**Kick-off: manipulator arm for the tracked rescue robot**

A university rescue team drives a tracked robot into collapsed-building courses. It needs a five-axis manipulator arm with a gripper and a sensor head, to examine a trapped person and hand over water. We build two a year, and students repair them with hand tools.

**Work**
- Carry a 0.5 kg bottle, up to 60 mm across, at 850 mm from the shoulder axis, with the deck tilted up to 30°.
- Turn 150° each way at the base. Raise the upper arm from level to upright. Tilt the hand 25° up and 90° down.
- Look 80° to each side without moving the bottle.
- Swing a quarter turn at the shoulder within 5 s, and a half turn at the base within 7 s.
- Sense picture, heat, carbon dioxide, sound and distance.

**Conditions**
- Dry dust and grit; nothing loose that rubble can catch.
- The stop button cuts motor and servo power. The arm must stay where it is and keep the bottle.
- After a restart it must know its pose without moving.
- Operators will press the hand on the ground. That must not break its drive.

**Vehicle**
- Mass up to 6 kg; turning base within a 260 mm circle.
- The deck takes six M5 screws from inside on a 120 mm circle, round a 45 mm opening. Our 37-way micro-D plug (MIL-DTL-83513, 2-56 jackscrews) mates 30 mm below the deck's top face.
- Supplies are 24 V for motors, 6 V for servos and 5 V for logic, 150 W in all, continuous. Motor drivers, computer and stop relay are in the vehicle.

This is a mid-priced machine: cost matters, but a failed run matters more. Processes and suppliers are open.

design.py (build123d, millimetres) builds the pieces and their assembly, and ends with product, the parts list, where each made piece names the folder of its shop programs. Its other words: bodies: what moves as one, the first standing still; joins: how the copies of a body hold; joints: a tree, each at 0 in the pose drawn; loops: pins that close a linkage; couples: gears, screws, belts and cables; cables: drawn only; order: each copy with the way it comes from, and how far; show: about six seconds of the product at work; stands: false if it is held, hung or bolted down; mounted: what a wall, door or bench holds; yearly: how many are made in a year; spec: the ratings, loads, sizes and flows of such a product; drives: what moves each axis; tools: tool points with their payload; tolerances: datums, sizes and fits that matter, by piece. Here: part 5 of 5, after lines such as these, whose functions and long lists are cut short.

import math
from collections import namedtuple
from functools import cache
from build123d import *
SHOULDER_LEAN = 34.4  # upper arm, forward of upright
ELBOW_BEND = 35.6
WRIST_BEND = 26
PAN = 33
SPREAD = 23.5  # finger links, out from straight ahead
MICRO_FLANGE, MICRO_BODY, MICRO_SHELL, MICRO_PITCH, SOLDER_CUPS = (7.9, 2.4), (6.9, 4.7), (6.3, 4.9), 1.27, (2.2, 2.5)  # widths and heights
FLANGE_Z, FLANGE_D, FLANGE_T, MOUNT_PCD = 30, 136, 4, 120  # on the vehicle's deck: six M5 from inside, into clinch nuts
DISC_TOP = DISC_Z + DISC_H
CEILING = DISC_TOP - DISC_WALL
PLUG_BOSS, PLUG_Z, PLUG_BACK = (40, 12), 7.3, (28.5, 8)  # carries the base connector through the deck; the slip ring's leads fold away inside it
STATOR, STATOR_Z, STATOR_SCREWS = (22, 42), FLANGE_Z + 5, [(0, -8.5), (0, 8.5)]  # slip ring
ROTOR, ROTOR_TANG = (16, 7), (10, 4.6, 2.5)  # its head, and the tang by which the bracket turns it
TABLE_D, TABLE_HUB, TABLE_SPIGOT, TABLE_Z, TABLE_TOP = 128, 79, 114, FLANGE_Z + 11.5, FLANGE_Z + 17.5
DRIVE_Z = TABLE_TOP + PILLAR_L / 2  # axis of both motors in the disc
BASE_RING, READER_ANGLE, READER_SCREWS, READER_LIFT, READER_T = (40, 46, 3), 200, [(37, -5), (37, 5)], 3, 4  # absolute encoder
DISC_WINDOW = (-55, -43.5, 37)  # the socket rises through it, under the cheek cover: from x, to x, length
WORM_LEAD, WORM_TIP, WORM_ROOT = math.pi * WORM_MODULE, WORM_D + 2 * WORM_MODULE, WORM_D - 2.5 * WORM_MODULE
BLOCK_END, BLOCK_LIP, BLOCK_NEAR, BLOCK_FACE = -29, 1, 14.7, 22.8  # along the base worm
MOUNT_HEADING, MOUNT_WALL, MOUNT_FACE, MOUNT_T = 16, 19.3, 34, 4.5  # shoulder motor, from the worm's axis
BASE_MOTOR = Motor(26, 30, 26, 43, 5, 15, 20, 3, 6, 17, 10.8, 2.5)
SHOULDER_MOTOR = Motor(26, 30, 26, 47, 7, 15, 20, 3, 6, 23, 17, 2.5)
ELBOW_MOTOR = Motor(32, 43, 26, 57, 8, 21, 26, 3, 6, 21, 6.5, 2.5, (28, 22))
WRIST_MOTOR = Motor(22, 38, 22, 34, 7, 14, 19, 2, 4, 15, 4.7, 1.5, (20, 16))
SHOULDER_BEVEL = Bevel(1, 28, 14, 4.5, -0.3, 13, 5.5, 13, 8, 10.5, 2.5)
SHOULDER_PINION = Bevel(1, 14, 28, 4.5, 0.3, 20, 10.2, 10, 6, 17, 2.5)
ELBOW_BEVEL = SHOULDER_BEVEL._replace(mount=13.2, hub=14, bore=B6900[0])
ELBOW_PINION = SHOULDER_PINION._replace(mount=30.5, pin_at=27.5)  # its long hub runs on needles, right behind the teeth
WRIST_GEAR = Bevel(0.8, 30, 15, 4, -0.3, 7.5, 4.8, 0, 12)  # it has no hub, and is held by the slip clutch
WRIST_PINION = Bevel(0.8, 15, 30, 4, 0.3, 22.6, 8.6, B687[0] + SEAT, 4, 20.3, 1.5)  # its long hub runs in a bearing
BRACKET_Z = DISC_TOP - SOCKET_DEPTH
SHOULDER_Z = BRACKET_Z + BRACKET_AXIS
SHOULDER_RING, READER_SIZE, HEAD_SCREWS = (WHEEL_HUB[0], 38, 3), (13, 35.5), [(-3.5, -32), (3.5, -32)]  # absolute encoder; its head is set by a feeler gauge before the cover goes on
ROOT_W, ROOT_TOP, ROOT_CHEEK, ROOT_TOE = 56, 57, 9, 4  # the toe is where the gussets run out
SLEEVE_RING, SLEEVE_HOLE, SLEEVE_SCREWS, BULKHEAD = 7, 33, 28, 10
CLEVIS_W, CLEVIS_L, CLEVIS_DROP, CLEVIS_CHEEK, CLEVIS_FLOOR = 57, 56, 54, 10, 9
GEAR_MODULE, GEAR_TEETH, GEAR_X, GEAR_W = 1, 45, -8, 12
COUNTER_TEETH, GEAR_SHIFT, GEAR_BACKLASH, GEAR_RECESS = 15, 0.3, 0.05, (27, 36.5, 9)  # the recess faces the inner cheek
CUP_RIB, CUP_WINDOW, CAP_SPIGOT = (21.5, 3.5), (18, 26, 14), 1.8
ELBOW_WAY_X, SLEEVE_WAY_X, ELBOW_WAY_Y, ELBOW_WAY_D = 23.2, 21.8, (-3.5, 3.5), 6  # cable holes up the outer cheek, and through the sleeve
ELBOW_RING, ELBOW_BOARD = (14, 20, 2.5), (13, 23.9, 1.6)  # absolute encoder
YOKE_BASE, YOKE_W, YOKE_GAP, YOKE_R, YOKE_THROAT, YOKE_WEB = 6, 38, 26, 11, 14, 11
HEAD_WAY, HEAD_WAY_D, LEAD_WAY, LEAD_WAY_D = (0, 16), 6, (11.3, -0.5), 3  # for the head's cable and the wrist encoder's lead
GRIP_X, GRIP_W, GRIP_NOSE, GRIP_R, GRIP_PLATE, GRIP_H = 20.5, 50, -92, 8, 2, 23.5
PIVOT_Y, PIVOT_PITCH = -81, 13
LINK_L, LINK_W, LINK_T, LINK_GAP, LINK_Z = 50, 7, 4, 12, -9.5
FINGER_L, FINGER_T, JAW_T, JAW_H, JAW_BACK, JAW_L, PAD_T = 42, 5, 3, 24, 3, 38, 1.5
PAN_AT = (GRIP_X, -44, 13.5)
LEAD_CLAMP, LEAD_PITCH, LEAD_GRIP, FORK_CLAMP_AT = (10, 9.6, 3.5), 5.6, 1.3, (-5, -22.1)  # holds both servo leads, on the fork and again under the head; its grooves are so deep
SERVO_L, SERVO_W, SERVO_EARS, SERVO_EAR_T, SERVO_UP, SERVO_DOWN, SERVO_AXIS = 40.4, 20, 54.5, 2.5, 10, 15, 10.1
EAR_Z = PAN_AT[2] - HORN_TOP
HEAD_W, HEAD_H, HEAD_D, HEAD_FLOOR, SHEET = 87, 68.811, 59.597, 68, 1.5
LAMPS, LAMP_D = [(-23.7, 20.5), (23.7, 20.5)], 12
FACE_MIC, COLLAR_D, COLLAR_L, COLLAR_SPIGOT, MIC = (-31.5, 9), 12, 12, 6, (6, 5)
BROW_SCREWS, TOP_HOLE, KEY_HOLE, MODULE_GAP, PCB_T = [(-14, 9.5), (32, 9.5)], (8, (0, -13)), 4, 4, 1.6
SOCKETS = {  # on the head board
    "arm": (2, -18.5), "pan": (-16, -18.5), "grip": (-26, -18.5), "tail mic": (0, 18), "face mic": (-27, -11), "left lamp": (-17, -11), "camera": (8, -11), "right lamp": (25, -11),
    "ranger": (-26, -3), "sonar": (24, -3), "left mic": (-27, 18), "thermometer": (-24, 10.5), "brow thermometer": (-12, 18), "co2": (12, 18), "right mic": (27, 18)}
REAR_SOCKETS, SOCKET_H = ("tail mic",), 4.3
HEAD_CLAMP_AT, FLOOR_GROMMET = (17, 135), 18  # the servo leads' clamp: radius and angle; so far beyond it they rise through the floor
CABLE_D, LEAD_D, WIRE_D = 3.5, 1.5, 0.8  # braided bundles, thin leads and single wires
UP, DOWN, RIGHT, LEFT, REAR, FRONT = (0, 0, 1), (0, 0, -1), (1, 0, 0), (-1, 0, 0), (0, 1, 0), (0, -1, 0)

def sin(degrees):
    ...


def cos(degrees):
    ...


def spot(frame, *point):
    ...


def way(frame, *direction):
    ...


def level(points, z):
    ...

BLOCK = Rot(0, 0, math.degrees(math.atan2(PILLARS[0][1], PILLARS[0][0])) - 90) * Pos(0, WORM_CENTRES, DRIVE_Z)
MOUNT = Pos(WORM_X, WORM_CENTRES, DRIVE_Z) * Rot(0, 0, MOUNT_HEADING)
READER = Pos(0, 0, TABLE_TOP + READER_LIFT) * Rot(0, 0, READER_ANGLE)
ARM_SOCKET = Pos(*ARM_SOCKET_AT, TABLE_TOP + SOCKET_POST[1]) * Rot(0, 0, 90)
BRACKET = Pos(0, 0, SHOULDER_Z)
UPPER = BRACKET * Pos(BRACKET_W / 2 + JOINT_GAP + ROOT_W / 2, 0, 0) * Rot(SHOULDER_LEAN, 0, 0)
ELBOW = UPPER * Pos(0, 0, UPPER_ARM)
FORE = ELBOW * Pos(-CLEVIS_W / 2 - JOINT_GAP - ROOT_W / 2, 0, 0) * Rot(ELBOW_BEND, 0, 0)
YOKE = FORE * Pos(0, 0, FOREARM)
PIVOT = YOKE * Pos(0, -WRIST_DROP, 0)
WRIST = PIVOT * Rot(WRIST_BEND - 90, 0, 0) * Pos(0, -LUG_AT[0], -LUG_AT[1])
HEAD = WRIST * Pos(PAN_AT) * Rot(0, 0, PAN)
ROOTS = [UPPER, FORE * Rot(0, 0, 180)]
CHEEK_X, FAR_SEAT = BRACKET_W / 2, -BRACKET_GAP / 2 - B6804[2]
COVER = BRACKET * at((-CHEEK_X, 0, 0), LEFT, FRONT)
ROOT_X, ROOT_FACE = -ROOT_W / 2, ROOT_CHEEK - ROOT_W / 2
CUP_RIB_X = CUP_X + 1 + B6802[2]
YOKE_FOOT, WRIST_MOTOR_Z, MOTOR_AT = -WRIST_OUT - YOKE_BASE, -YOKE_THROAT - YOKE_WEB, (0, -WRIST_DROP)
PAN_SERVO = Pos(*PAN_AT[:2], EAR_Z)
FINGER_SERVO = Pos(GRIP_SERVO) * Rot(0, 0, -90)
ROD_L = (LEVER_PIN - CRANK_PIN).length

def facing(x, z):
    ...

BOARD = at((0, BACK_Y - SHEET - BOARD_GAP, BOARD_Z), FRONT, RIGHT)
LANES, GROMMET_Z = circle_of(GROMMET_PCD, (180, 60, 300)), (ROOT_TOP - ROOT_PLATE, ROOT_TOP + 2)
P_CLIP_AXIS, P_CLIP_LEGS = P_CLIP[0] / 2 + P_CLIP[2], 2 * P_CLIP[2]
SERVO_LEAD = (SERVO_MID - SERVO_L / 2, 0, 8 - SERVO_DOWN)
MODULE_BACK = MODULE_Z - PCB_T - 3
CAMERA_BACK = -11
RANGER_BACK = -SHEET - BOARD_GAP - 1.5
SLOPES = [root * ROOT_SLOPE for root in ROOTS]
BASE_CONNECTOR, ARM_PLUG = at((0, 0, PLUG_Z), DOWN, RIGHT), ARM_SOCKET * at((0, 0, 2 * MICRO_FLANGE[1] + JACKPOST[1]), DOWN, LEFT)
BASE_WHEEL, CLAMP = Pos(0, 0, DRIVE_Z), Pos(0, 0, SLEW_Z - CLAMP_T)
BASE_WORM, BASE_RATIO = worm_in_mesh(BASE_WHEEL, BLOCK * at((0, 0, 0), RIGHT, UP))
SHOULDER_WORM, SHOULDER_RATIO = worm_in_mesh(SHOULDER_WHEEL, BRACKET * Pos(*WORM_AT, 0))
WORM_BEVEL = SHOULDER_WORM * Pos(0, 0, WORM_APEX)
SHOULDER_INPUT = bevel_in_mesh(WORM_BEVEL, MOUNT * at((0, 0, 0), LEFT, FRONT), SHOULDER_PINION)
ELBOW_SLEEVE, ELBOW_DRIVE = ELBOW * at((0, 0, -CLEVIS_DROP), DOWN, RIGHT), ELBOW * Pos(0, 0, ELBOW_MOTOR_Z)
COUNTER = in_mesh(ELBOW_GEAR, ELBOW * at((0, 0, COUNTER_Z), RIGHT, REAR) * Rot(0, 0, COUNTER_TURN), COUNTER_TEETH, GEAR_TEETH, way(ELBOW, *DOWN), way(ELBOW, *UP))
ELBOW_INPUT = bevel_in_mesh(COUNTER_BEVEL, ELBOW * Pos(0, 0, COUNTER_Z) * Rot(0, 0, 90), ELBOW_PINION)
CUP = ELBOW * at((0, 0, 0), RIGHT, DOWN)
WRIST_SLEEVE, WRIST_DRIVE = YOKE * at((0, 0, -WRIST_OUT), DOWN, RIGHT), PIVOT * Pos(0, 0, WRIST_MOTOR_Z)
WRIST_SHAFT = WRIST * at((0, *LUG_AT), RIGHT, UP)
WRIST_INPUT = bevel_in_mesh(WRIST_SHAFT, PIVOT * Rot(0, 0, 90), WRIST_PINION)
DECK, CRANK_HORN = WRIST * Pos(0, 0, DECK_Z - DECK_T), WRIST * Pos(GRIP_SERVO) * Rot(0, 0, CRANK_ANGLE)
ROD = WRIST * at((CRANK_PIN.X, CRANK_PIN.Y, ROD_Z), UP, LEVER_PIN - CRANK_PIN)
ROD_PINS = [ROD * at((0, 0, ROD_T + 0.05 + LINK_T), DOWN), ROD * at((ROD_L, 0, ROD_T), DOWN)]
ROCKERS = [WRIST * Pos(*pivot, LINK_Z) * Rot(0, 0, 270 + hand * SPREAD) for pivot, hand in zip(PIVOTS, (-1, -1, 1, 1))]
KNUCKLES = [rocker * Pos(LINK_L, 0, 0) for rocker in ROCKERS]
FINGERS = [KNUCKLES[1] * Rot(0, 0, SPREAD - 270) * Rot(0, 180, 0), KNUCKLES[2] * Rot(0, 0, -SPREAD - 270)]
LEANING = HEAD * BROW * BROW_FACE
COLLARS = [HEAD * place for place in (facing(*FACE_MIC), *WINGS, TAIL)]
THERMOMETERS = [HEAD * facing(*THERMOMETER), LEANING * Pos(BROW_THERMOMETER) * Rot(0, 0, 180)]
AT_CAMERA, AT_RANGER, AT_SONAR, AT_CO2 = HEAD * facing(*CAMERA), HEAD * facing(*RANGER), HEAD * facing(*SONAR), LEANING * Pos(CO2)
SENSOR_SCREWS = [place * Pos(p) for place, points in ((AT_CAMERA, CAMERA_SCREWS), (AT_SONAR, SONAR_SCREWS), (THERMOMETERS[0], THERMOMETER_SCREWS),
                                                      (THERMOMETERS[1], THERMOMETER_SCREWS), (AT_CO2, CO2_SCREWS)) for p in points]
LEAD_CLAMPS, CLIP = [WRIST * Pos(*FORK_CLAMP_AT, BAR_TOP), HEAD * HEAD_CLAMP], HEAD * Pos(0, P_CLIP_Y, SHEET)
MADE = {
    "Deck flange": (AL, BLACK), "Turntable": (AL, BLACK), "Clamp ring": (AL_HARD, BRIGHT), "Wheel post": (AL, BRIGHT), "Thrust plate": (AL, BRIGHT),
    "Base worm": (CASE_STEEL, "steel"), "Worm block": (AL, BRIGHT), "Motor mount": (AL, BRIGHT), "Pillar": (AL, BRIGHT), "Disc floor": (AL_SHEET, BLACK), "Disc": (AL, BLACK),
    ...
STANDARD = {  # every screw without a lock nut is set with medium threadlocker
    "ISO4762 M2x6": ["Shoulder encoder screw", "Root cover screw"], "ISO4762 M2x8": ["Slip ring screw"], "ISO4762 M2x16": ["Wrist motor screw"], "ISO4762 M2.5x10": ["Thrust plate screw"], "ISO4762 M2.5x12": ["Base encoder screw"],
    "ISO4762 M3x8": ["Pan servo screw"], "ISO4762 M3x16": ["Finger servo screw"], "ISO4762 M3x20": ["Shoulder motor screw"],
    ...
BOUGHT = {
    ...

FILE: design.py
    "Sensor screw": {"bought": "ISO4762 M2x5", "finish": "blackened steel"}}


def copies(name, *numbers):
    """Copies 1 to n, or those of a range, or the ones listed."""
    numbers = range(1, numbers[0] + 1) if len(numbers) == 1 and isinstance(numbers[0], int) else numbers[0] if len(numbers) == 1 else numbers
    return [f"{name}-{k}" for k in numbers]


def one(names):
    return [name if name[-2] == "-" or name.startswith("@") else f"{name}-1" for name in names.split(", ")]


def hinge(name, on, moves, place, axis=UP, **more):
    return {"name": name, "type": "hinge", "on": on, "moves": moves, "at": list(spot(place, 0, 0, 0)), "axis": list(way(place, *axis)), **more}


def put(names, frame=None, direction=UP, travel=40, **more):
    step = {"put": one(names) if isinstance(names, str) else names, **more}
    return step if frame is None else {**step, "from": list(way(frame, *direction)), "travel": travel}


def steer(names, frame, *moves):
    return put(names, path=[list(way(frame, *move)) for move in moves])


def group(name, *steps):
    return {"group": name, "steps": list(steps)}


def rings(size, k=1):
    return f"{size} outer ring-{k}, {size} inner ring-{k}"


def motor_of(joint):
    return f"{joint} gearhead, {joint} motor, {joint} motor shaft"


def root_steps(k, shaft):
    """A root fitting with its shaft and sleeve."""
    root = ROOTS[k - 1]
    return [put(f"Root fitting-{k}"), put(f"Root sleeve-{k}", root), put(copies("Root screw", range(4 * k - 3, 4 * k + 1)), root, DOWN, 100), put(shaft, root, LEFT),
            put(copies("Flange dowel", 2 * k - 1, 2 * k), root, LEFT, 100), put(copies("Flange screw", range(5 * k - 4, 5 * k + 1)), root, LEFT, 100)]


def rocker_steps(k, shaft, top):
    return group(f"rocker {k}", put(shaft), put(f"Finger link-{k}", WRIST, DOWN), put(top, WRIST), *([put(f"Gear pin-{k - 1}", WRIST)] if "gear" in shaft else []))


WORLD = Location()
SERVO_RANGE = [-38.7, 33.6]  # shut, and 70 open
BODIES = {
    "deck": [],
    "turret": one("Turntable, Slewing outer ring, Slewing balls, Slip ring rotor, Clamp ring, Disc floor, Hatch plug, Arm socket, Arm plug, Base encoder head, Worm block, 3901 outer ring, Thrust plate, 696 outer ring-1, Base gearhead, Base motor, "
                  "Motor mount, 696 outer ring-2, Shoulder gearhead, Shoulder motor, Disc, Shoulder bracket, Shim, 6805 outer ring, 6804 outer ring-1, Bearing retainer-1, Cheek cover, Shoulder encoder head")
    + copies("Clamp screw", 6) + copies("Floor screw", 4) + copies("Base encoder screw", 2) + copies("Block screw", 2) + copies("Block dowel", 2) + copies("Thrust plate screw", 4) + copies("Base motor screw", 2) + copies("Mount screw", 3)
    + copies("Shoulder motor screw", 4) + copies("Pillar", 3) + copies("Bracket screw", 4) + copies("7900 outer ring", 2) + copies("Retainer screw", 4) + copies("Shoulder encoder screw", 2) + copies("Cover screw", 3)
    + copies("Socket post", 2) + copies("Socket post screw", 2) + copies("Jackpost", 3, 4) + copies("Jackscrew", 2) + copies("Encoder spacer", 2),
    "base worm": one("Base worm, 3901 inner ring, Worm washer, Worm screw, 696 inner ring-1, Base motor shaft, Worm pin"),
    "shoulder input": one("Shoulder motor shaft, 696 inner ring-2, Shoulder pinion, Shoulder pinion pin"),
    "shoulder worm": one("Shoulder worm, Shoulder bevel gear, Shoulder bevel pin") + copies("7900 inner ring", 2),
    "upper arm": one("Root fitting-1, Shoulder shaft, Shoulder hub, 6805 inner ring, 6804 inner ring-1, Shoulder key, Wheel shim, Shoulder wheel, Shaft circlip-1, Shoulder encoder ring, Root sleeve-1, Root grommet-1, Upper tube, "
                     "Elbow sleeve, Motor bulkhead, Elbow clevis, Elbow gearhead, Elbow motor, Needle cup, Needles, 6900 outer ring-1, 6900 outer ring-2, 6804 outer ring-2, Bearing retainer-2, Bearing cup, Cup set screw, 6802 outer ring, Elbow encoder board, Elbow cap, Elbow cover, Root cover-1")
    + copies("Elbow cover screw", 4) + copies("Root cover screw", 4)
    + copies("Flange screw", 5) + copies("Flange dowel", 2) + copies("Root screw", 4) + copies("Clevis screw", 4) + copies("Elbow motor screw", 4) + copies("Retainer screw", range(5, 9)) + copies("Tube pin", 2),
    "elbow input": one("Elbow motor shaft, Elbow pinion, Elbow pinion pin"),
    "countershaft": one("Countershaft, Elbow bevel gear, Countershaft pin") + copies("6900 inner ring", 2),
    "forearm": one("Root fitting-2, Elbow shaft, Gear spacer, Elbow gear, Elbow key, Shaft circlip-2, 6804 inner ring-2, 6802 inner ring, Elbow encoder ring, Root sleeve-2, Root grommet-2, Forearm tube, Wrist sleeve, "
                   "Wrist yoke, Cable sleeve-1, Gear guard, Wrist gearhead, Wrist motor, 687 outer ring, Wrist encoder board, Root cover-2")
    + copies("Root cover screw", range(5, 9))
    + copies("Flange screw", range(6, 11)) + copies("Flange dowel", 3, 4) + copies("Root screw", range(5, 9)) + copies("Yoke screw", 2) + copies("Wrist motor screw", 4) + copies("688 outer ring", 2)
    + copies("Tube pin", 3, 4) + copies("Guard screw", 2),
    "wrist input": one("Wrist motor shaft, Wrist pinion, 687 inner ring, Wrist pinion pin"),
    "hand": one("Wrist fork, Wrist shaft, Wrist pin, Wrist gear, Clutch sleeve, Clutch plate, Clutch spring, Clutch nut, Clutch pin, Encoder hub, Hub set screw, Wrist encoder ring, "
                "Gripper deck, Bottom plate, Gripper body, Top plate, Lead clamp-1, Lead clamp screw-1")
    + copies("688 inner ring", 2) + copies("Lug shim", 2) + copies("Fork screw", 3) + copies("Body screw", 4) + copies("Gripper post", 2) + copies("Post screw", 2) + copies("Top plate screw", 4) + copies("Servo case", 2)
    + copies("Pan servo screw", 4) + copies("Servo spacer", 4) + copies("Finger servo screw", 4),
    "crank": one("Servo output-2, Arm horn, Arm horn screw"),
    "rod": one("Push rod") + copies("Rod pin", 2) + copies("Rod clip", 2),
    **{body: one(f"{parts}, Finger link-{k}, Finger bush-{k}, Knuckle screw-{k}, Knuckle nut-{k}") for k, (body, parts) in enumerate((
        ("left outer links", "Rocker shaft-1, Drive link"), ("left inner links", "Finger gear-1, Gear pin-1, Finger link-5"),
        ("right inner links", "Finger gear-2, Gear pin-2, Finger link-6"), ("right outer links", "Rocker shaft-2, Finger link-7")), 1)},
    "left finger": one("Finger-1, Finger pad-1"),
    "right finger": one("Finger-2, Finger pad-2"),
    "head": one("Head frame, Servo output-1, Round horn, Round horn screw, Brow, Camera, Camera lens, Infrared ranger, Sonar board, CO2 board, CO2 cell, CO2 gauze, Head board, "
                "Lead clamp-2, Lead clamp screw-2, Lead clamp nut, Cable sleeve-2, Cable clip, Clip screw, Clip washer, Clip nut")
    + [copy for name in ("Brow screw", "Brow nut", "Grommet", "Lamp", "Sonar can", "Sonar mesh", "Thermometer board", "Thermometer can") for copy in copies(name, 2)]
    + [copy for name in ("Head screw", "Microphone collar", "Microphone", "Ranger screw", "Board screw", "Standoff screw") for copy in copies(name, 4)] + copies("Standoff", 6) + copies("Sensor screw", len(SENSOR_SCREWS))}
GLUED = ["Camera lens, Camera",  # screwed into the camera as sold, and locked with lacquer
         "696 inner ring-1, Base motor shaft", "696 inner ring-2, Shoulder motor shaft",  # with retaining compound of medium strength
         "Elbow encoder ring, Elbow shaft", "Elbow encoder board, Bearing cup",  # with a removable compound, so that the elbow comes apart
         "Base encoder ring, Wheel post", "Shoulder encoder ring, Shoulder wheel", "Wrist encoder ring, Encoder hub",
         "Wrist encoder board, Wrist yoke", "Lug shim-1, Wrist fork", "Lug shim-2, Wrist fork", "Upper tube, Root sleeve-1", "Upper tube, Elbow sleeve", "Forearm tube, Root sleeve-2", "Forearm tube, Wrist sleeve",
         *[f"{a}-{k}, {b}" for k in (1, 2) for a, b in (("Finger pad", f"Finger-{k}"), ("Lamp", "Head frame"))],
         *[f"{a}-{k}, {b}" for k in range(1, 5) for a, b in (("Microphone", f"Microphone collar-{k}"), ("Microphone collar", "Head frame"))]]
PRESSED = ["3901 inner ring, Base worm", "696 outer ring-1, Worm block", "696 outer ring-2, Motor mount", "7900 inner ring-1, Shoulder worm", "7900 outer ring-2, Shoulder bracket", "6804 outer ring-1, Shoulder bracket",
           "Needle cup, Motor bulkhead", "6900 outer ring-1, Elbow clevis", "6900 inner ring-2, Countershaft", "6802 outer ring, Bearing cup",
           "687 inner ring, Wrist pinion", "688 outer ring-1, Wrist yoke", "688 outer ring-2, Wrist yoke", "Elbow cap, Bearing cup", "Cable sleeve-1, Wrist yoke", "Block dowel-1, Turntable", "Block dowel-2, Turntable",
           *[f"Deck nut-{k}, Deck flange" for k in range(1, 7)], "Brow nut-1, Head frame", "Brow nut-2, Head frame", "Lead clamp nut, Head frame",
           "Tube pin-1, Root sleeve-1", "Tube pin-2, Elbow sleeve", "Tube pin-3, Root sleeve-2", "Tube pin-4, Wrist sleeve",
           *[f"Root grommet-{k}, Root fitting-{k}" for k in (1, 2)],
           "Worm pin, Base motor shaft", "Shoulder pinion pin, Shoulder pinion", "Shoulder bevel pin, Shoulder bevel gear", "Countershaft pin, Elbow bevel gear", "Elbow pinion pin, Elbow pinion", "Wrist pinion pin, Wrist pinion",
           "Wrist pin, Wrist shaft", "Clutch pin, Wrist shaft", *[f"Flange dowel-{k}, Root fitting-{(k + 1) // 2}" for k in range(1, 5)], "Gear pin-1, Finger gear-1", "Gear pin-2, Finger gear-2",
           "Finger link-1, Rocker shaft-1", "Drive link, Rocker shaft-1", "Finger link-2, Finger gear-1", "Finger link-5, Finger gear-1",
           "Finger link-3, Finger gear-2", "Finger link-6, Finger gear-2", "Finger link-4, Rocker shaft-2", "Finger link-7, Rocker shaft-2"]
ORDER = [
    put("Deck flange"), put(copies("Deck nut", 6), WORLD),
    group("table", put("Turntable"), put("Slewing outer ring, Slewing balls, Slewing inner ring", WORLD, DOWN), put("Clamp ring", WORLD, DOWN), put(copies("Clamp screw", 6), WORLD, DOWN),
          put("Disc floor", WORLD), put(copies("Floor screw", 4), WORLD), put(copies("Socket post", 2), WORLD), put(copies("Socket post screw", 2), WORLD, DOWN)),
    put("@table", WORLD, UP, 70), put("Wheel post", WORLD, UP, 60), put("Base encoder ring", WORLD, UP, 60), put(copies("Encoder spacer", 2), WORLD), put("Base encoder head", WORLD), put(copies("Base encoder screw", 2), WORLD),
    put("Base wheel", WORLD), put(copies("Wheel screw", 4), WORLD, DOWN, 50),
    # The slip ring comes with its rotor's leads made up on the bench. Its stator's leads hang through the boss, and are soldered to the base connector before that is pushed home.
    put("Slip ring stator, Slip ring rotor", WORLD, UP, 70), put(copies("Slip ring screw", 2), WORLD, DOWN), put("Base connector", WORLD, DOWN), put(copies("Jackpost", 2), WORLD, DOWN),
    put("Arm socket", WORLD), put(copies("Jackpost", 3, 4), WORLD),
    group("base drive",
          put("Worm block"), put(rings(696, 1), BLOCK, RIGHT), put(motor_of("Base"), BLOCK, RIGHT), steer("Base motor screw-1", BLOCK, (-14, 0, 0), (0, 0, 30)), steer("Base motor screw-2", BLOCK, (-14, 0, 0), (0, 0, -30)),
          put("Worm pin", BASE_WORM, FRONT), group("base worm", put("Base worm"), put(rings(3901), BLOCK, LEFT), put("Worm washer", BLOCK, LEFT), put("Worm screw", BLOCK, LEFT)),
          put("@base worm", BLOCK, LEFT, 60), put("Thrust plate", BLOCK, LEFT), put(copies("Thrust plate screw", 4), BLOCK, LEFT)),
    steer("@base drive", BLOCK, (0, 4, 0), (0, 0, 50)), put(copies("Block dowel", 2), WORLD), put(copies("Block screw", 2), WORLD), put(copies("Pillar", 3), WORLD),
    group("shoulder",
          put("Shoulder bracket"), put(rings(7900, 2), WORLD, DOWN, 100), put(rings(6804, 1), BRACKET, RIGHT, 90), put("Shoulder hub", BRACKET, RIGHT, 70), put(rings(6805), BRACKET, RIGHT), put("Bearing retainer-1", BRACKET, RIGHT),
          put(copies("Retainer screw", 4), BRACKET, RIGHT), group("upper root", *root_steps(1, "Shoulder shaft")), put("@upper root", BRACKET, RIGHT, 110),
          put("Wheel shim", BRACKET, LEFT), put("Shoulder wheel", BRACKET, LEFT), put("Shoulder key", BRACKET, LEFT), put("Shaft circlip-1", BRACKET, LEFT), put("Shoulder encoder ring", BRACKET, LEFT),
          put("Shoulder encoder head", COVER), put(copies("Shoulder encoder screw", 2), COVER),
          put("Shoulder worm", WORLD, DOWN, 90, lead=WORM_LEAD, at=list(spot(SHOULDER_WORM, 0, 0, 0))), put(rings(7900), WORLD, DOWN), put("Shim", WORLD, DOWN), put("Disc", WORLD, DOWN, 60),
          group("shoulder drive", put("Motor mount"), put(rings(696, 2), MOUNT, RIGHT), put(motor_of("Shoulder"), MOUNT, RIGHT), put(copies("Shoulder motor screw", 4), MOUNT, LEFT, 60),
                put("Shoulder pinion", MOUNT, LEFT, 50), put("Shoulder pinion pin", SHOULDER_INPUT, RIGHT)),
          put("@shoulder drive", WORLD, DOWN, 50), put(copies("Mount screw", 3), WORLD, DOWN, 50), put("Shoulder bevel gear", WORLD, DOWN), steer("Shoulder bevel pin", WORM_BEVEL, (16, 0, 0), (0, 0, -20))),
    # No wire ties the shoulder to the turntable until it is bolted down. Then its motor is plugged through the hatch, its encoder and the arm's harness at the cheek.
    put("@shoulder", WORLD, UP, 60), put(copies("Bracket screw", 4), WORLD, DOWN, 70), put("Hatch plug", WORLD, DOWN, 20),
    steer("Arm plug", WORLD, (0, 0, 6), (-40, 0, 0)), put(copies("Jackscrew", 2), WORLD), put("Cheek cover", COVER), put(copies("Cover screw", 3), COVER), put("Root grommet-1", UPPER, UP, 70),
    put("Upper tube", UPPER, UP, 60), put("Tube pin-1", UPPER, LEFT, 15), put("Elbow sleeve", UPPER, UP, 60), put("Tube pin-2", UPPER, LEFT, 15),
    group("elbow",
          put("Elbow clevis"), put(rings(6900, 1), ELBOW, LEFT, 60),
          group("elbow drive", put("Motor bulkhead"), put("Needle cup, Needles", ELBOW), put(motor_of("Elbow"), ELBOW, DOWN, 80), put("Elbow pinion", ELBOW), put("Elbow pinion pin", ELBOW_INPUT, RIGHT)),
          put("@elbow drive", ELBOW, DOWN), put(copies("Elbow motor screw", 4), ELBOW, UP, 100),
          steer("Elbow bevel gear", ELBOW, (0, 0, 10), (-5, 0, 0), (0, 0, 60)),
          group("countershaft", put("Countershaft"), put(rings(6900, 2), ELBOW, LEFT)), put("@countershaft", ELBOW, LEFT, 60), put("Countershaft pin", COUNTER, RIGHT),
          put(rings(6804, 2), ELBOW, LEFT), put("Bearing retainer-2", ELBOW, LEFT), put(copies("Retainer screw", range(5, 9)), ELBOW, LEFT),
          put("Gear spacer", ELBOW, RIGHT, 60), put("Elbow gear", ELBOW, UP, 70), group("fore root", *root_steps(2, "Elbow shaft")), put("@fore root", ELBOW, LEFT, 60),
          put("Elbow key", ELBOW, RIGHT, 60), steer("Shaft circlip-2", ELBOW, (11, 0, 0), (0, 0, 50)),
          group("cup", put("Bearing cup"), put(rings(6802), CUP, DOWN)), put("@cup", CUP), put("Cup set screw", ELBOW, REAR), put("Elbow encoder ring", CUP), put("Elbow encoder board", CUP)),
    put("@elbow", UPPER, UP, 170), put(copies("Clevis screw", 4), ELBOW, UP, 100), put("Elbow cap", CUP), put("Elbow cover", ELBOW, UP, 80), put(copies("Elbow cover screw", 2), ELBOW, REAR), put(copies("Elbow cover screw", 3, 4), ELBOW, FRONT), put("Root grommet-2", FORE, UP, 70), put("Forearm tube", FORE, UP, 60), put("Tube pin-3", FORE, LEFT, 15),
    group("wrist",
          put("Wrist yoke"), put(rings(688, 1), YOKE, LEFT), put(rings(688, 2), YOKE, RIGHT),
          group("wrist drive", put("Wrist pinion"), put(rings(687), YOKE, DOWN), put(motor_of("Wrist"), YOKE, DOWN), put("Wrist pinion pin", WRIST_INPUT, RIGHT)),
          put("@wrist drive", YOKE, DOWN), put(copies("Wrist motor screw", 4), YOKE, UP, 60), put("Wrist sleeve", YOKE, DOWN, 120), put(copies("Yoke screw", 2), YOKE, UP, 60),
          put("Wrist encoder board", YOKE), group("encoder", put("Encoder hub"), put("Wrist encoder ring", YOKE, RIGHT)), steer("@encoder", YOKE, (-3.5, 0, 0), (0, 0, 30)),
          group("clutch", put("Clutch sleeve"), *[put(name, WRIST, LEFT) for name in ("Wrist gear", "Clutch plate", "Clutch spring", "Clutch nut")]), put("@clutch", YOKE),
          group("fork", put("Wrist fork"), put(copies("Lug shim", 2), WRIST)),
          put("@fork", WRIST, FRONT, 60), put("Wrist shaft", WRIST, LEFT, 60), put("Clutch pin, Wrist pin", WRIST_SHAFT, RIGHT), put("Hub set screw", WRIST_SHAFT, RIGHT),
          put("Gear guard", YOKE, (0, cos(45), sin(45))), put(copies("Guard screw", 2), YOKE, REAR)),
    put("@wrist", FORE, UP, 120), put("Tube pin-4", FORE, LEFT, 15), put("Cable sleeve-1", YOKE, UP, 60),
    *[step for k, slope in enumerate(SLOPES) for step in (put(f"Root cover-{k + 1}", slope), put(copies("Root cover screw", range(4 * k + 1, 4 * k + 5)), slope))],
    group("gripper",
          put("Gripper deck"), put("Bottom plate", WRIST), put("Gripper body", WRIST), put(copies("Body screw", 4), WRIST, DOWN), put(copies("Gripper post", 2), WRIST), put(copies("Post screw", 2), WRIST, DOWN),
          rocker_steps(1, "Rocker shaft-1", "Drive link"), rocker_steps(2, "Finger gear-1", "Finger link-5"), rocker_steps(3, "Finger gear-2", "Finger link-6"), rocker_steps(4, "Rocker shaft-2", "Finger link-7"),
          *[put(f"@rocker {k}", WRIST) for k in range(1, 5)], put("Servo case-1, Servo output-1", WRIST), put(copies("Pan servo screw", 4), WRIST), put("Top plate", WRIST), put(copies("Top plate screw", 4), WRIST),
          *[step for k in (1, 2) for step in (group(f"finger {k}", put(f"Finger-{k}"), put(copies("Finger bush", 2 * k - 1, 2 * k), WRIST), put(f"Finger pad-{k}", FINGERS[k - 1], LEFT)), put(f"@finger {k}", WRIST, FRONT))],
          put(copies("Knuckle screw", 4), WRIST), put(copies("Knuckle nut", 4), WRIST, DOWN),
          put(copies("Servo spacer", 4), WRIST), put("Servo case-2, Servo output-2", WRIST), put(copies("Finger servo screw", 4), WRIST),
          group("crank", put("Arm horn"), put("Push rod", WRIST, DOWN), put("Rod pin-1", WRIST), put("Rod clip-1", ROD_PINS[0], LEFT)), put("@crank", WRIST), put("Arm horn screw", WRIST),
          put("Rod pin-2", WRIST), put("Rod clip-2", ROD_PINS[1], LEFT), put("Round horn", WRIST), put("Round horn screw", WRIST)),
    steer("@gripper", WRIST, (0, -2, 0), (0, 0, -60)), put(copies("Fork screw", 3), WRIST, DOWN), put("Lead clamp-1", WRIST), put("Lead clamp screw-1", WRIST),
    group("head",
          put("Head frame"), steer(copies("Brow nut", 2), HEAD, (0, 0, -30), (100, 0, 0)), steer("Lead clamp nut", HEAD, (0, 0, 10), (-70, 0, 0)), put("Brow", HEAD), put(copies("Brow screw", 2), HEAD), put("Grommet-1", HEAD), put("Grommet-2", HEAD, DOWN),
          put("Camera, Camera lens", HEAD, REAR, 70), put(copies("Lamp", 2), HEAD, REAR, 70),
          steer("Sonar board, Sonar can-1, Sonar can-2, Sonar mesh-1, Sonar mesh-2", HEAD, (0, 25, 0), (70, 0, 0)), steer("Thermometer board-1, Thermometer can-1", HEAD, (0, 25, 0), (-70, 0, 0)),
          put(copies("Standoff", 5, 6), HEAD, REAR, 70), put(copies("Ranger screw", 2), HEAD, FRONT), steer("Infrared ranger", HEAD, (0, 16, 0), (-70, 0, 0)), put(copies("Ranger screw", 3, 4), HEAD, REAR, 70),
          put(copies("Sensor screw", 7), HEAD, FRONT), *[put(f"{name}-{k}", collar, UP, 20) for k, collar in enumerate(COLLARS, 1) for name in ("Microphone collar", "Microphone")],
          put("Thermometer board-2, Thermometer can-2", LEANING, DOWN, 20), put("CO2 board, CO2 cell, CO2 gauze", LEANING, REAR, 30), put(copies("Sensor screw", range(8, 12)), LEANING),
          group("board", put("Head board"), put(copies("Standoff", 4), HEAD, REAR), put(copies("Board screw", 4), HEAD, FRONT)), steer("@board", HEAD, (0, -5, 0), (100, 0, 0)), put(copies("Standoff screw", 4), HEAD, REAR, 15),
          # its three cables are plugged in and clamped while the head is held beside the wrist
          put("Lead clamp-2", HEAD, DOWN), put("Lead clamp screw-2", HEAD, DOWN), put("Cable clip", HEAD, REAR), put("Cable sleeve-2", HEAD, REAR), put("Clip washer", HEAD, REAR),
          put("Clip screw", HEAD, DOWN), steer("Clip nut", HEAD, (0, 0, 8.5), (0, 30, 0))),
    put("@head", WRIST), put(copies("Head screw", 4), path=[list(way(HEAD, 0, 0, 8)), list(way(HEAD, 70, 0, 0))])]

def on(body, frame, *points):
    return [(body, Vector(spot(frame, *p))) for p in points]


def cable(d, *stretches):
    """A cable along straight runs, with a bend of a little over three diameters at each corner."""
    corners = [corner for stretch in stretches for corner in stretch]
    runs = [(b - a).normalized() for (_, a), (_, b) in zip(corners, corners[1:])]
    through = [(*corners[0], runs[0])]
    for (body, corner), before, after in zip(corners[1:], runs, runs[1:]):
        lead = CABLE_BEND * d * math.tan(math.radians(before.get_angle(after) / 2))
        through += [(body, corner - before * lead, before), (body, corner + after * lead, after)] if lead > 0.2 else [(body, corner, after)]
    return {"d": d, "finish": "black rubber", "through": [[body, list(point), list(heading)] for body, point, heading in [*through, (*corners[-1], runs[-1])]]}


def tail_of(m):
    return m.gear + m.can + m.brake[1] + m.tail


def from_rotor(angle, radius, z):
    """From the slip ring's head down under the bracket."""
    return on("turret", Rot(0, 0, angle), (ROTOR[0] / 2, 0, RUN_Z), (radius, 0, z))


def to_arm_socket(k):
    """From the slip ring's head over the base wheel, and up into the solder cups."""
    y, cups = k * (ROTOR_BUNDLE + 0.1), -MICRO_BODY[1] - SOLDER_CUPS[1]
    return on("turret", WORLD, (-math.sqrt(ROTOR[0] ** 2 / 4 - y**2), y, RUN_Z)) + on("turret", ARM_SOCKET, (y, 0, cups - 17), (y, 0, cups))


def up_the_root(body, root, y, z, lane):
    """Out of a hollow shaft, up the root's cheek and through its grommet."""
    return on(body, root, (ROOT_FACE - 4, y, z), (ROOT_FACE - 4, y, 16.5), (*lane, GROMMET_Z[0] - 8), (*lane, GROMMET_Z[1] + 8))


def through_shoulder(k):
    """One of three bundles that lie in a triangle: from the arm's plug up the far cheek, and through the shaft."""
    y, z = TRIANGLE[k]
    x, start, top = spot(ARM_PLUG, -2.2 * y, 0, -MICRO_BODY[1])
    turret = on("turret", WORLD, (x, start, top), (x, start, top + 7), (DUCT_X - z, y, top + 23), (DUCT_X - z, y, SHOULDER_Z + z + 1))
    return turret + on("upper arm", UPPER, (-ROOT_W, y, z)) + up_the_root("upper arm", UPPER, y and math.copysign(LANE, y), min(z, -0.4), LANES[k])


def round_the_elbow(hand, lane):
    """Along the tube's wall past the elbow motor, up the outer cheek and through the elbow shaft."""
    y = 2.6 * hand
    wall = on("upper arm", UPPER, (SLEEVE_WAY_X, y, COIL_FROM - 15)) + on("upper arm", ELBOW, (SLEEVE_WAY_X, y, -CLEVIS_DROP - SLEEVE_RING), (ELBOW_WAY_X - 0.6, y, -CLEVIS_DROP), (ELBOW_WAY_X - 0.6, y, 0))
    return wall + on("forearm", ROOTS[1], (-ROOT_W, -y, 0)) + up_the_root("forearm", ROOTS[1], -y, 0, lane)


def coil(body, link, y, start, quarters):
    """Slack that lies coiled in a tube, so that a motor is plugged before it goes in."""
    return on(body, link, *[(COIL_R * cos(start - 90 * k), y + COIL_R * sin(start - 90 * k), COIL_FROM + COIL_RISE * k) for k in range(quarters + 1)])


def into_tail(body, frame, m):
    return on(body, frame, (0.38 * m.can_d, 0, -tail_of(m) - 20), (0.38 * m.can_d, 0, 0.5 - tail_of(m)))


def into_side(frame, face, m, *via):
    x, y = face + tail_of(m) - m.tail / 2, -38
    return on("turret", frame, *level(via, LOFT_Z - DRIVE_Z), (x - 20, y, 0), (x, y, 0), (x, -0.45 * m.can_d, 0))


def from_socket(name, run=6, pin=0):
    rise = -SOCKET_H - run if name in REAR_SOCKETS else PCB_T + SOCKET_H + run
    return on("head", HEAD * BOARD * Pos(SOCKETS[name]), (pin, 0, rise - math.copysign(run, rise)), (pin, 0, rise))


def servo_lead(name, hand, *to_fork):
    """From the fork's clamp it rolls in a loop under the head, passes the second clamp and rises through the floor."""
    y, z, end = hand * LEAD_PITCH / 2, LEAD_GRIP / 2, LEAD_CLAMP[0] / 2 + 2.7
    fork = on("hand", WRIST, *to_fork) + on("hand", LEAD_CLAMPS[0], (-end, y, z), (end, y, z), *[(u + hand * 1.5, v + y, w) for u, v, w in SERVO_LOOP])
    floor = on("head", LEAD_CLAMPS[1], (-2 * end, y, z), (end, y, z), (end + 2.8, y, 5.3), (FLOOR_GROMMET, hand * 0.8, 5.3), (FLOOR_GROMMET, hand * 0.8, -18))
    return cable(LEAD_D, fork, floor, from_socket(name, 8)[::-1])


def into_head():
    """A loop of 130 from the yoke's sleeve to the clip, the least that serves every angle of wrist and head; beyond the clip it lies still, and turns up into its plug."""
    z = SHEET + P_CLIP_AXIS
    return on("forearm", YOKE, (*HEAD_WAY, -14)) + on("head", HEAD, *HEAD_LOOP, (0, 44, z), (0, -14.5, z), (0, -14.5, z + 23), (0, -0.5, z + 23)) + from_socket("arm", 6.5)[::-1]


def sensor_lead(name, frame, x, y, z):
    return cable(LEAD_D, from_socket(name), on("head", frame, (x, y, z - 6), (x, y, z)))


def wire_pair(name, frame, pitch, z):
    return [cable(WIRE_D, from_socket(name, pin=hand * 0.6), on("head", frame, (hand * pitch / 2, 0, -11), (hand * pitch / 2, 0, z))) for hand in (-1, 1)]


CABLE_BEND, RUN_Z, LOFT_Z, DUCT_X, LANE, ROTOR_BUNDLE = 3.1, BRACKET_Z + 5.2, CEILING - 2.4, -53.5, 3.45, 2.5
COIL_R, COIL_FROM, COIL_RISE = 17, 108, 6  # to its corners; along the link; a quarter turn
HEAD_LOOP, SERVO_LOOP = [(28, 63, 16), (24, 67, 35), (4, 68, 40), (-9, 60, 22)], [(28, 1, 4.5), (35, 2, 11), (28, 2, 18.5)]
TRIANGLE = [(0, 2.2), (1.9, -1.1), (-1.9, -1.1)]
MIC_BACK = COLLAR_L - MIC[1] - 0.6
# Supply, from the vehicle through the base connector and the slip ring. The four drivers, their fuses and the stop relay are in the vehicle; the stop button opens the 24 V and 6 V rails, and both brakes fall in.
#   24 V, 7.5 A fuse; each driver limits its current to 1.5 times its motor's rated torque: base motor (1 A, limit 1.5) and shoulder motor (1.7 A, limit 2.5), both on doubled contacts and rings;
#     elbow motor (1.3 A, limit 1.9) and wrist motor (0.4 A, limit 0.6), and their brakes (0.15 and 0.1 A, from the drivers' brake outputs)
#   6 V, 4 A fuse: both servos (2 A each at stall), on doubled contacts and rings of 2 A each, by the head cable and the head board, which makes their pulses and reads their angles
#   5 V, 1 A fuse: motor encoders (to the drivers' inputs, in each motor's bundle), the four absolute encoders (one RS-485 bus), head board, sensors, lamps and camera
#   USB, two pairs in the head cable: head board and camera
# 35 of the slip ring's 36 circuits are used. Its rotor's leads end in the plugs of two motors and two encoders, and in the arm socket; 5 V and the bus are branched on the bench.
# The arm's harness is three unbroken bundles of ten cores from the arm plug, for elbow, wrist and head. Their crimp contacts are staggered, so that a bundle is threaded at its own diameter;
# the housings, each keyed differently, are pushed on afterwards.
# A bundle is loose PTFE cores in a braid, which lie slack in the hollow shafts and twist there; it is drawn as one cable
CABLES = [
    *[cable(CABLE_D, on("deck", WORLD, (x, 0, PLUG_Z + MICRO_BODY[1] + SOLDER_CUPS[1]), (x, 0, STATOR_Z))) for x in (-6, -2, 2, 6)],
    cable(CABLE_D, from_rotor(274, 30, LOFT_Z), into_side(BLOCK, BLOCK_FACE, BASE_MOTOR, (56, -19))),
    cable(CABLE_D, from_rotor(55, 30, LOFT_Z), into_side(MOUNT, MOUNT_FACE, SHOULDER_MOTOR, (78, -38))),
    *[cable(ROTOR_BUNDLE, to_arm_socket(k)) for k in range(-2, 3)],
    cable(CABLE_D, through_shoulder(0), coil("upper arm", UPPER, 0, 135, 15), into_tail("upper arm", ELBOW_DRIVE * Rot(0, 0, 180), ELBOW_MOTOR)),
    cable(CABLE_D, through_shoulder(2), round_the_elbow(-1, LANES[1]), coil("forearm", FORE, -5, 225, 10), into_tail("forearm", WRIST_DRIVE, WRIST_MOTOR)),
    cable(CABLE_D, through_shoulder(1), round_the_elbow(1, LANES[2]), on("forearm", FORE, (*HEAD_WAY, COIL_FROM - 15)), into_head()),
    cable(LEAD_D, from_rotor(254, 24, LOFT_Z + 1), on("turret", READER, (32, 0, LOFT_Z + 1 - TABLE_TOP - READER_LIFT), (32, 0, READER_T))),
    cable(LEAD_D, from_rotor(240, 14, LOFT_Z + 6), on("turret", WORLD, (-24, -8.8, LOFT_Z), (DISC_WINDOW[1] - 1.2, -8.8, LOFT_Z - 1), (DISC_WINDOW[1] - 1.2, -8.8, DISC_TOP + 8), (-CHEEK_X - 1.5, -5, SHOULDER_Z - READER_SIZE[1] - 4), (-CHEEK_X - 1.5, -5, SHOULDER_Z - READER_SIZE[1]))),
    cable(LEAD_D, on("upper arm", ELBOW, (CUP_RIB_X + CUP_RIB[1] + ELBOW_BOARD[2], -5, -8), (23.5, -5.4, -8), (23.5, -5.4, -46), (22.3, -5.3, -52), (22.3, -5.3, -66), (18, -12, -105)),
          on("upper arm", UPPER, (18, -12, COIL_FROM - 10), (-8, -2, GROMMET_Z[1] + 10), (-8, -2, GROMMET_Z[1]))),  # a branch of the elbow's bundle
    cable(LEAD_D, on("forearm", YOKE, (YOKE_GAP / 2 - 1, LEAD_WAY[1], -7), (*LEAD_WAY, 2 - YOKE_THROAT), (*LEAD_WAY, WRIST_MOTOR_Z - tail_of(WRIST_MOTOR) + 3.5)), on("forearm", WRIST_DRIVE, (0.4 * WRIST_MOTOR.can_d, 4, 3.5 - tail_of(WRIST_MOTOR)))),
    servo_lead("pan", -1, spot(PAN_SERVO, *SERVO_LEAD), (-22.5, PAN_AT[1], EAR_Z + SERVO_LEAD[2]), (-22.5, PAN_AT[1], -3.5), (-22.5, -25, -5)),
    servo_lead("grip", 1, spot(FINGER_SERVO, *SERVO_LEAD), *[spot(FINGER_SERVO, SERVO_LEAD[0] - 9, 0, z) for z in (SERVO_LEAD[2], SERVO_UP + 2.5)], (-28, -15, 0.5)),
    sensor_lead("camera", AT_CAMERA, 6, 6, CAMERA_BACK), *[wire for name, p in zip(("left lamp", "right lamp"), LAMPS) for wire in wire_pair(name, HEAD * facing(*p), 2.54, -7)],
    sensor_lead("ranger", AT_RANGER, 0, 0, RANGER_BACK), sensor_lead("sonar", AT_SONAR, 0, -6, MODULE_BACK), sensor_lead("thermometer", THERMOMETERS[0], 0, 0, MODULE_BACK),
    *[wire for name, collar in zip(("face mic", "left mic", "right mic", "tail mic"), COLLARS) for wire in wire_pair(name, collar, 2.2, MIC_BACK)],
    *[cable(LEAD_D, from_socket(name), on("head", HEAD, (x, TOP_HOLE[1][1], HEAD_H - 12), (x, TOP_HOLE[1][1], HEAD_H + 12)), on("head", frame, (*plug, MODULE_BACK - 5), (*plug, MODULE_BACK)))
      for name, x, frame, plug in (("brow thermometer", -1, THERMOMETERS[1], (0, 0)), ("co2", 1, AT_CO2, (-8, 2)))]]

product = {
    "name": "Rescue robot manipulator arm",
    "yearly": 2,
    "pieces": {**{name: {"folder": name.lower().replace(" ", "_"), "material": material, "finish": finish} for name, (material, finish) in MADE.items()},
               **{name: {"bought": size} for size, names in STANDARD.items() for name in names}, **BOUGHT},
    "bodies": BODIES,
    "joins": [[*one(pair), "glue"] for pair in GLUED] + [[*one(pair), "press"] for pair in PRESSED]
    + [[*one("Hatch plug, Disc floor"), "snap"], [*one("Cable clip, Cable sleeve-2"), "clamp"]],
    "joints": [
        hinge("base", "deck", "turret", BASE_WHEEL, range=[-170, 170]),
        hinge("shoulder", "turret", "upper arm", BRACKET, RIGHT, range=[-90 - SHOULDER_LEAN, 90 - SHOULDER_LEAN]),
        hinge("elbow", "upper arm", "forearm", ELBOW, RIGHT, range=[-160 - ELBOW_BEND, 160 - ELBOW_BEND]),  # folded past 155, the controller keeps the gripper off the disc
        hinge("wrist", "forearm", "hand", PIVOT, RIGHT, range=[-30 - WRIST_BEND, 100 - WRIST_BEND]),  # 30 up and 100 down, at any angle of the head
        hinge("pan", "hand", "head", HEAD, range=[-90 - PAN, 90 - PAN]),
        hinge("grip", "hand", "crank", CRANK_HORN, range=SERVO_RANGE),
        hinge("base worm", "turret", "base worm", BASE_WORM),
        hinge("shoulder worm", "turret", "shoulder worm", SHOULDER_WORM),
        hinge("shoulder input", "turret", "shoulder input", SHOULDER_INPUT),
        hinge("countershaft", "upper arm", "countershaft", COUNTER),
        hinge("elbow input", "upper arm", "elbow input", ELBOW_INPUT),
        hinge("wrist input", "forearm", "wrist input", WRIST_INPUT),
        hinge("rod", "crank", "rod", ROD),
        *[hinge(f"{name} links", "hand", f"{name} links", place) for name, place in zip(("left outer", "left inner", "right inner", "right outer"), ROCKERS)],
        hinge("left finger", "left inner links", "left finger", KNUCKLES[1]),
        hinge("right finger", "right inner links", "right finger", KNUCKLES[2])],
    "loops": [{"between": pair, "at": list(spot(place, 0, 0, 0)), "axis": list(way(WRIST, *UP))} for pair, place in (
        (["rod", "left outer links"], ROD * Pos(ROD_L, 0, 0)), (["left finger", "left outer links"], KNUCKLES[0]), (["right finger", "right outer links"], KNUCKLES[3]))],
    "couples": [
        {"follows": "base worm", "drive": "base", "ratio": -BASE_RATIO, "between": one("Base worm, Base wheel")},
        {"follows": "shoulder worm", "drive": "shoulder", "ratio": -SHOULDER_RATIO, "between": one("Shoulder worm, Shoulder wheel")},
        {"follows": "shoulder input", "drive": "shoulder worm", "ratio": -SHOULDER_BEVEL.teeth / SHOULDER_PINION.teeth, "between": one("Shoulder pinion, Shoulder bevel gear")},
        {"follows": "countershaft", "drive": "elbow", "ratio": -GEAR_TEETH / COUNTER_TEETH, "between": one("Countershaft, Elbow gear")},
        {"follows": "elbow input", "drive": "countershaft", "ratio": ELBOW_BEVEL.teeth / ELBOW_PINION.teeth, "between": one("Elbow pinion, Elbow bevel gear")},
        {"follows": "wrist input", "drive": "wrist", "ratio": -WRIST_GEAR.teeth / WRIST_PINION.teeth, "between": one("Wrist pinion, Wrist gear")},
        {"follows": "right inner links", "drive": "left inner links", "ratio": -1, "between": one("Finger gear-2, Finger gear-1")}],
    "drives": [  # at the joint, after the friction of its gears (a worm passes 0.435, at a friction of 0.1); the drivers' current limits set the peaks; the worms lock themselves at rest
        {"joint": "base", "by": one("Base gearhead, Base motor shaft"), "rated": 12, "peak": 18, "speed": 30},
        {"joint": "shoulder", "by": one("Shoulder gearhead, Shoulder motor shaft"), "rated": 26, "peak": 39, "speed": 21},
        {"joint": "elbow", "by": one("Elbow gearhead, Elbow motor shaft"), "rated": 13, "peak": 19, "speed": 44, "brake": True},
        {"joint": "wrist", "by": one("Wrist gearhead, Wrist motor shaft"), "rated": 2, "peak": 3, "speed": 60, "brake": True},
        {"joint": "pan", "by": one("Servo case-1, Servo output-1"), "rated": 0.6, "peak": 1.8, "speed": 120},
        {"joint": "grip", "by": one("Servo case-2, Servo output-2"), "rated": 0.6, "peak": 1.8, "speed": 60}],
    "tools": [{"on": "Gripper body-1", "at": list(spot(WRIST, GRIP_X, PIVOT_Y - LINK_L * cos(SPREAD) - JAW_BACK - JAW_L / 2, LINK_Z)), "payload_kg": 0.5}],
    "cables": CABLES,
    "order": ORDER,
    "show": [{"move": {"base": -30, "pan": -75}, "seconds": 1.2},
             {"move": {"base": 25, "shoulder": 22, "elbow": 40, "wrist": -35, "pan": -PAN, "grip": SERVO_RANGE[1]}, "seconds": 1.6},
             {"move": {"grip": -25}, "seconds": 0.7},
             {"move": {"base": -50, "shoulder": -50, "elbow": 45, "wrist": 5}, "seconds": 1.6},
             {"move": {"base": 0, "shoulder": 0, "elbow": 0, "wrist": 0, "pan": 0, "grip": 0}, "seconds": 1.3}],
    "stands": False,
    "mounted": ["Deck flange-1"],
    "tolerances": {"together": [["Root fitting", "Shoulder shaft"], ["Root fitting", "Elbow shaft"]]},
    "spec": {"grams": 4660,
             "volts": 24, "watts": 150, "mates": [["Deck flange-1", f"PCD {MOUNT_PCD}"]]},
}
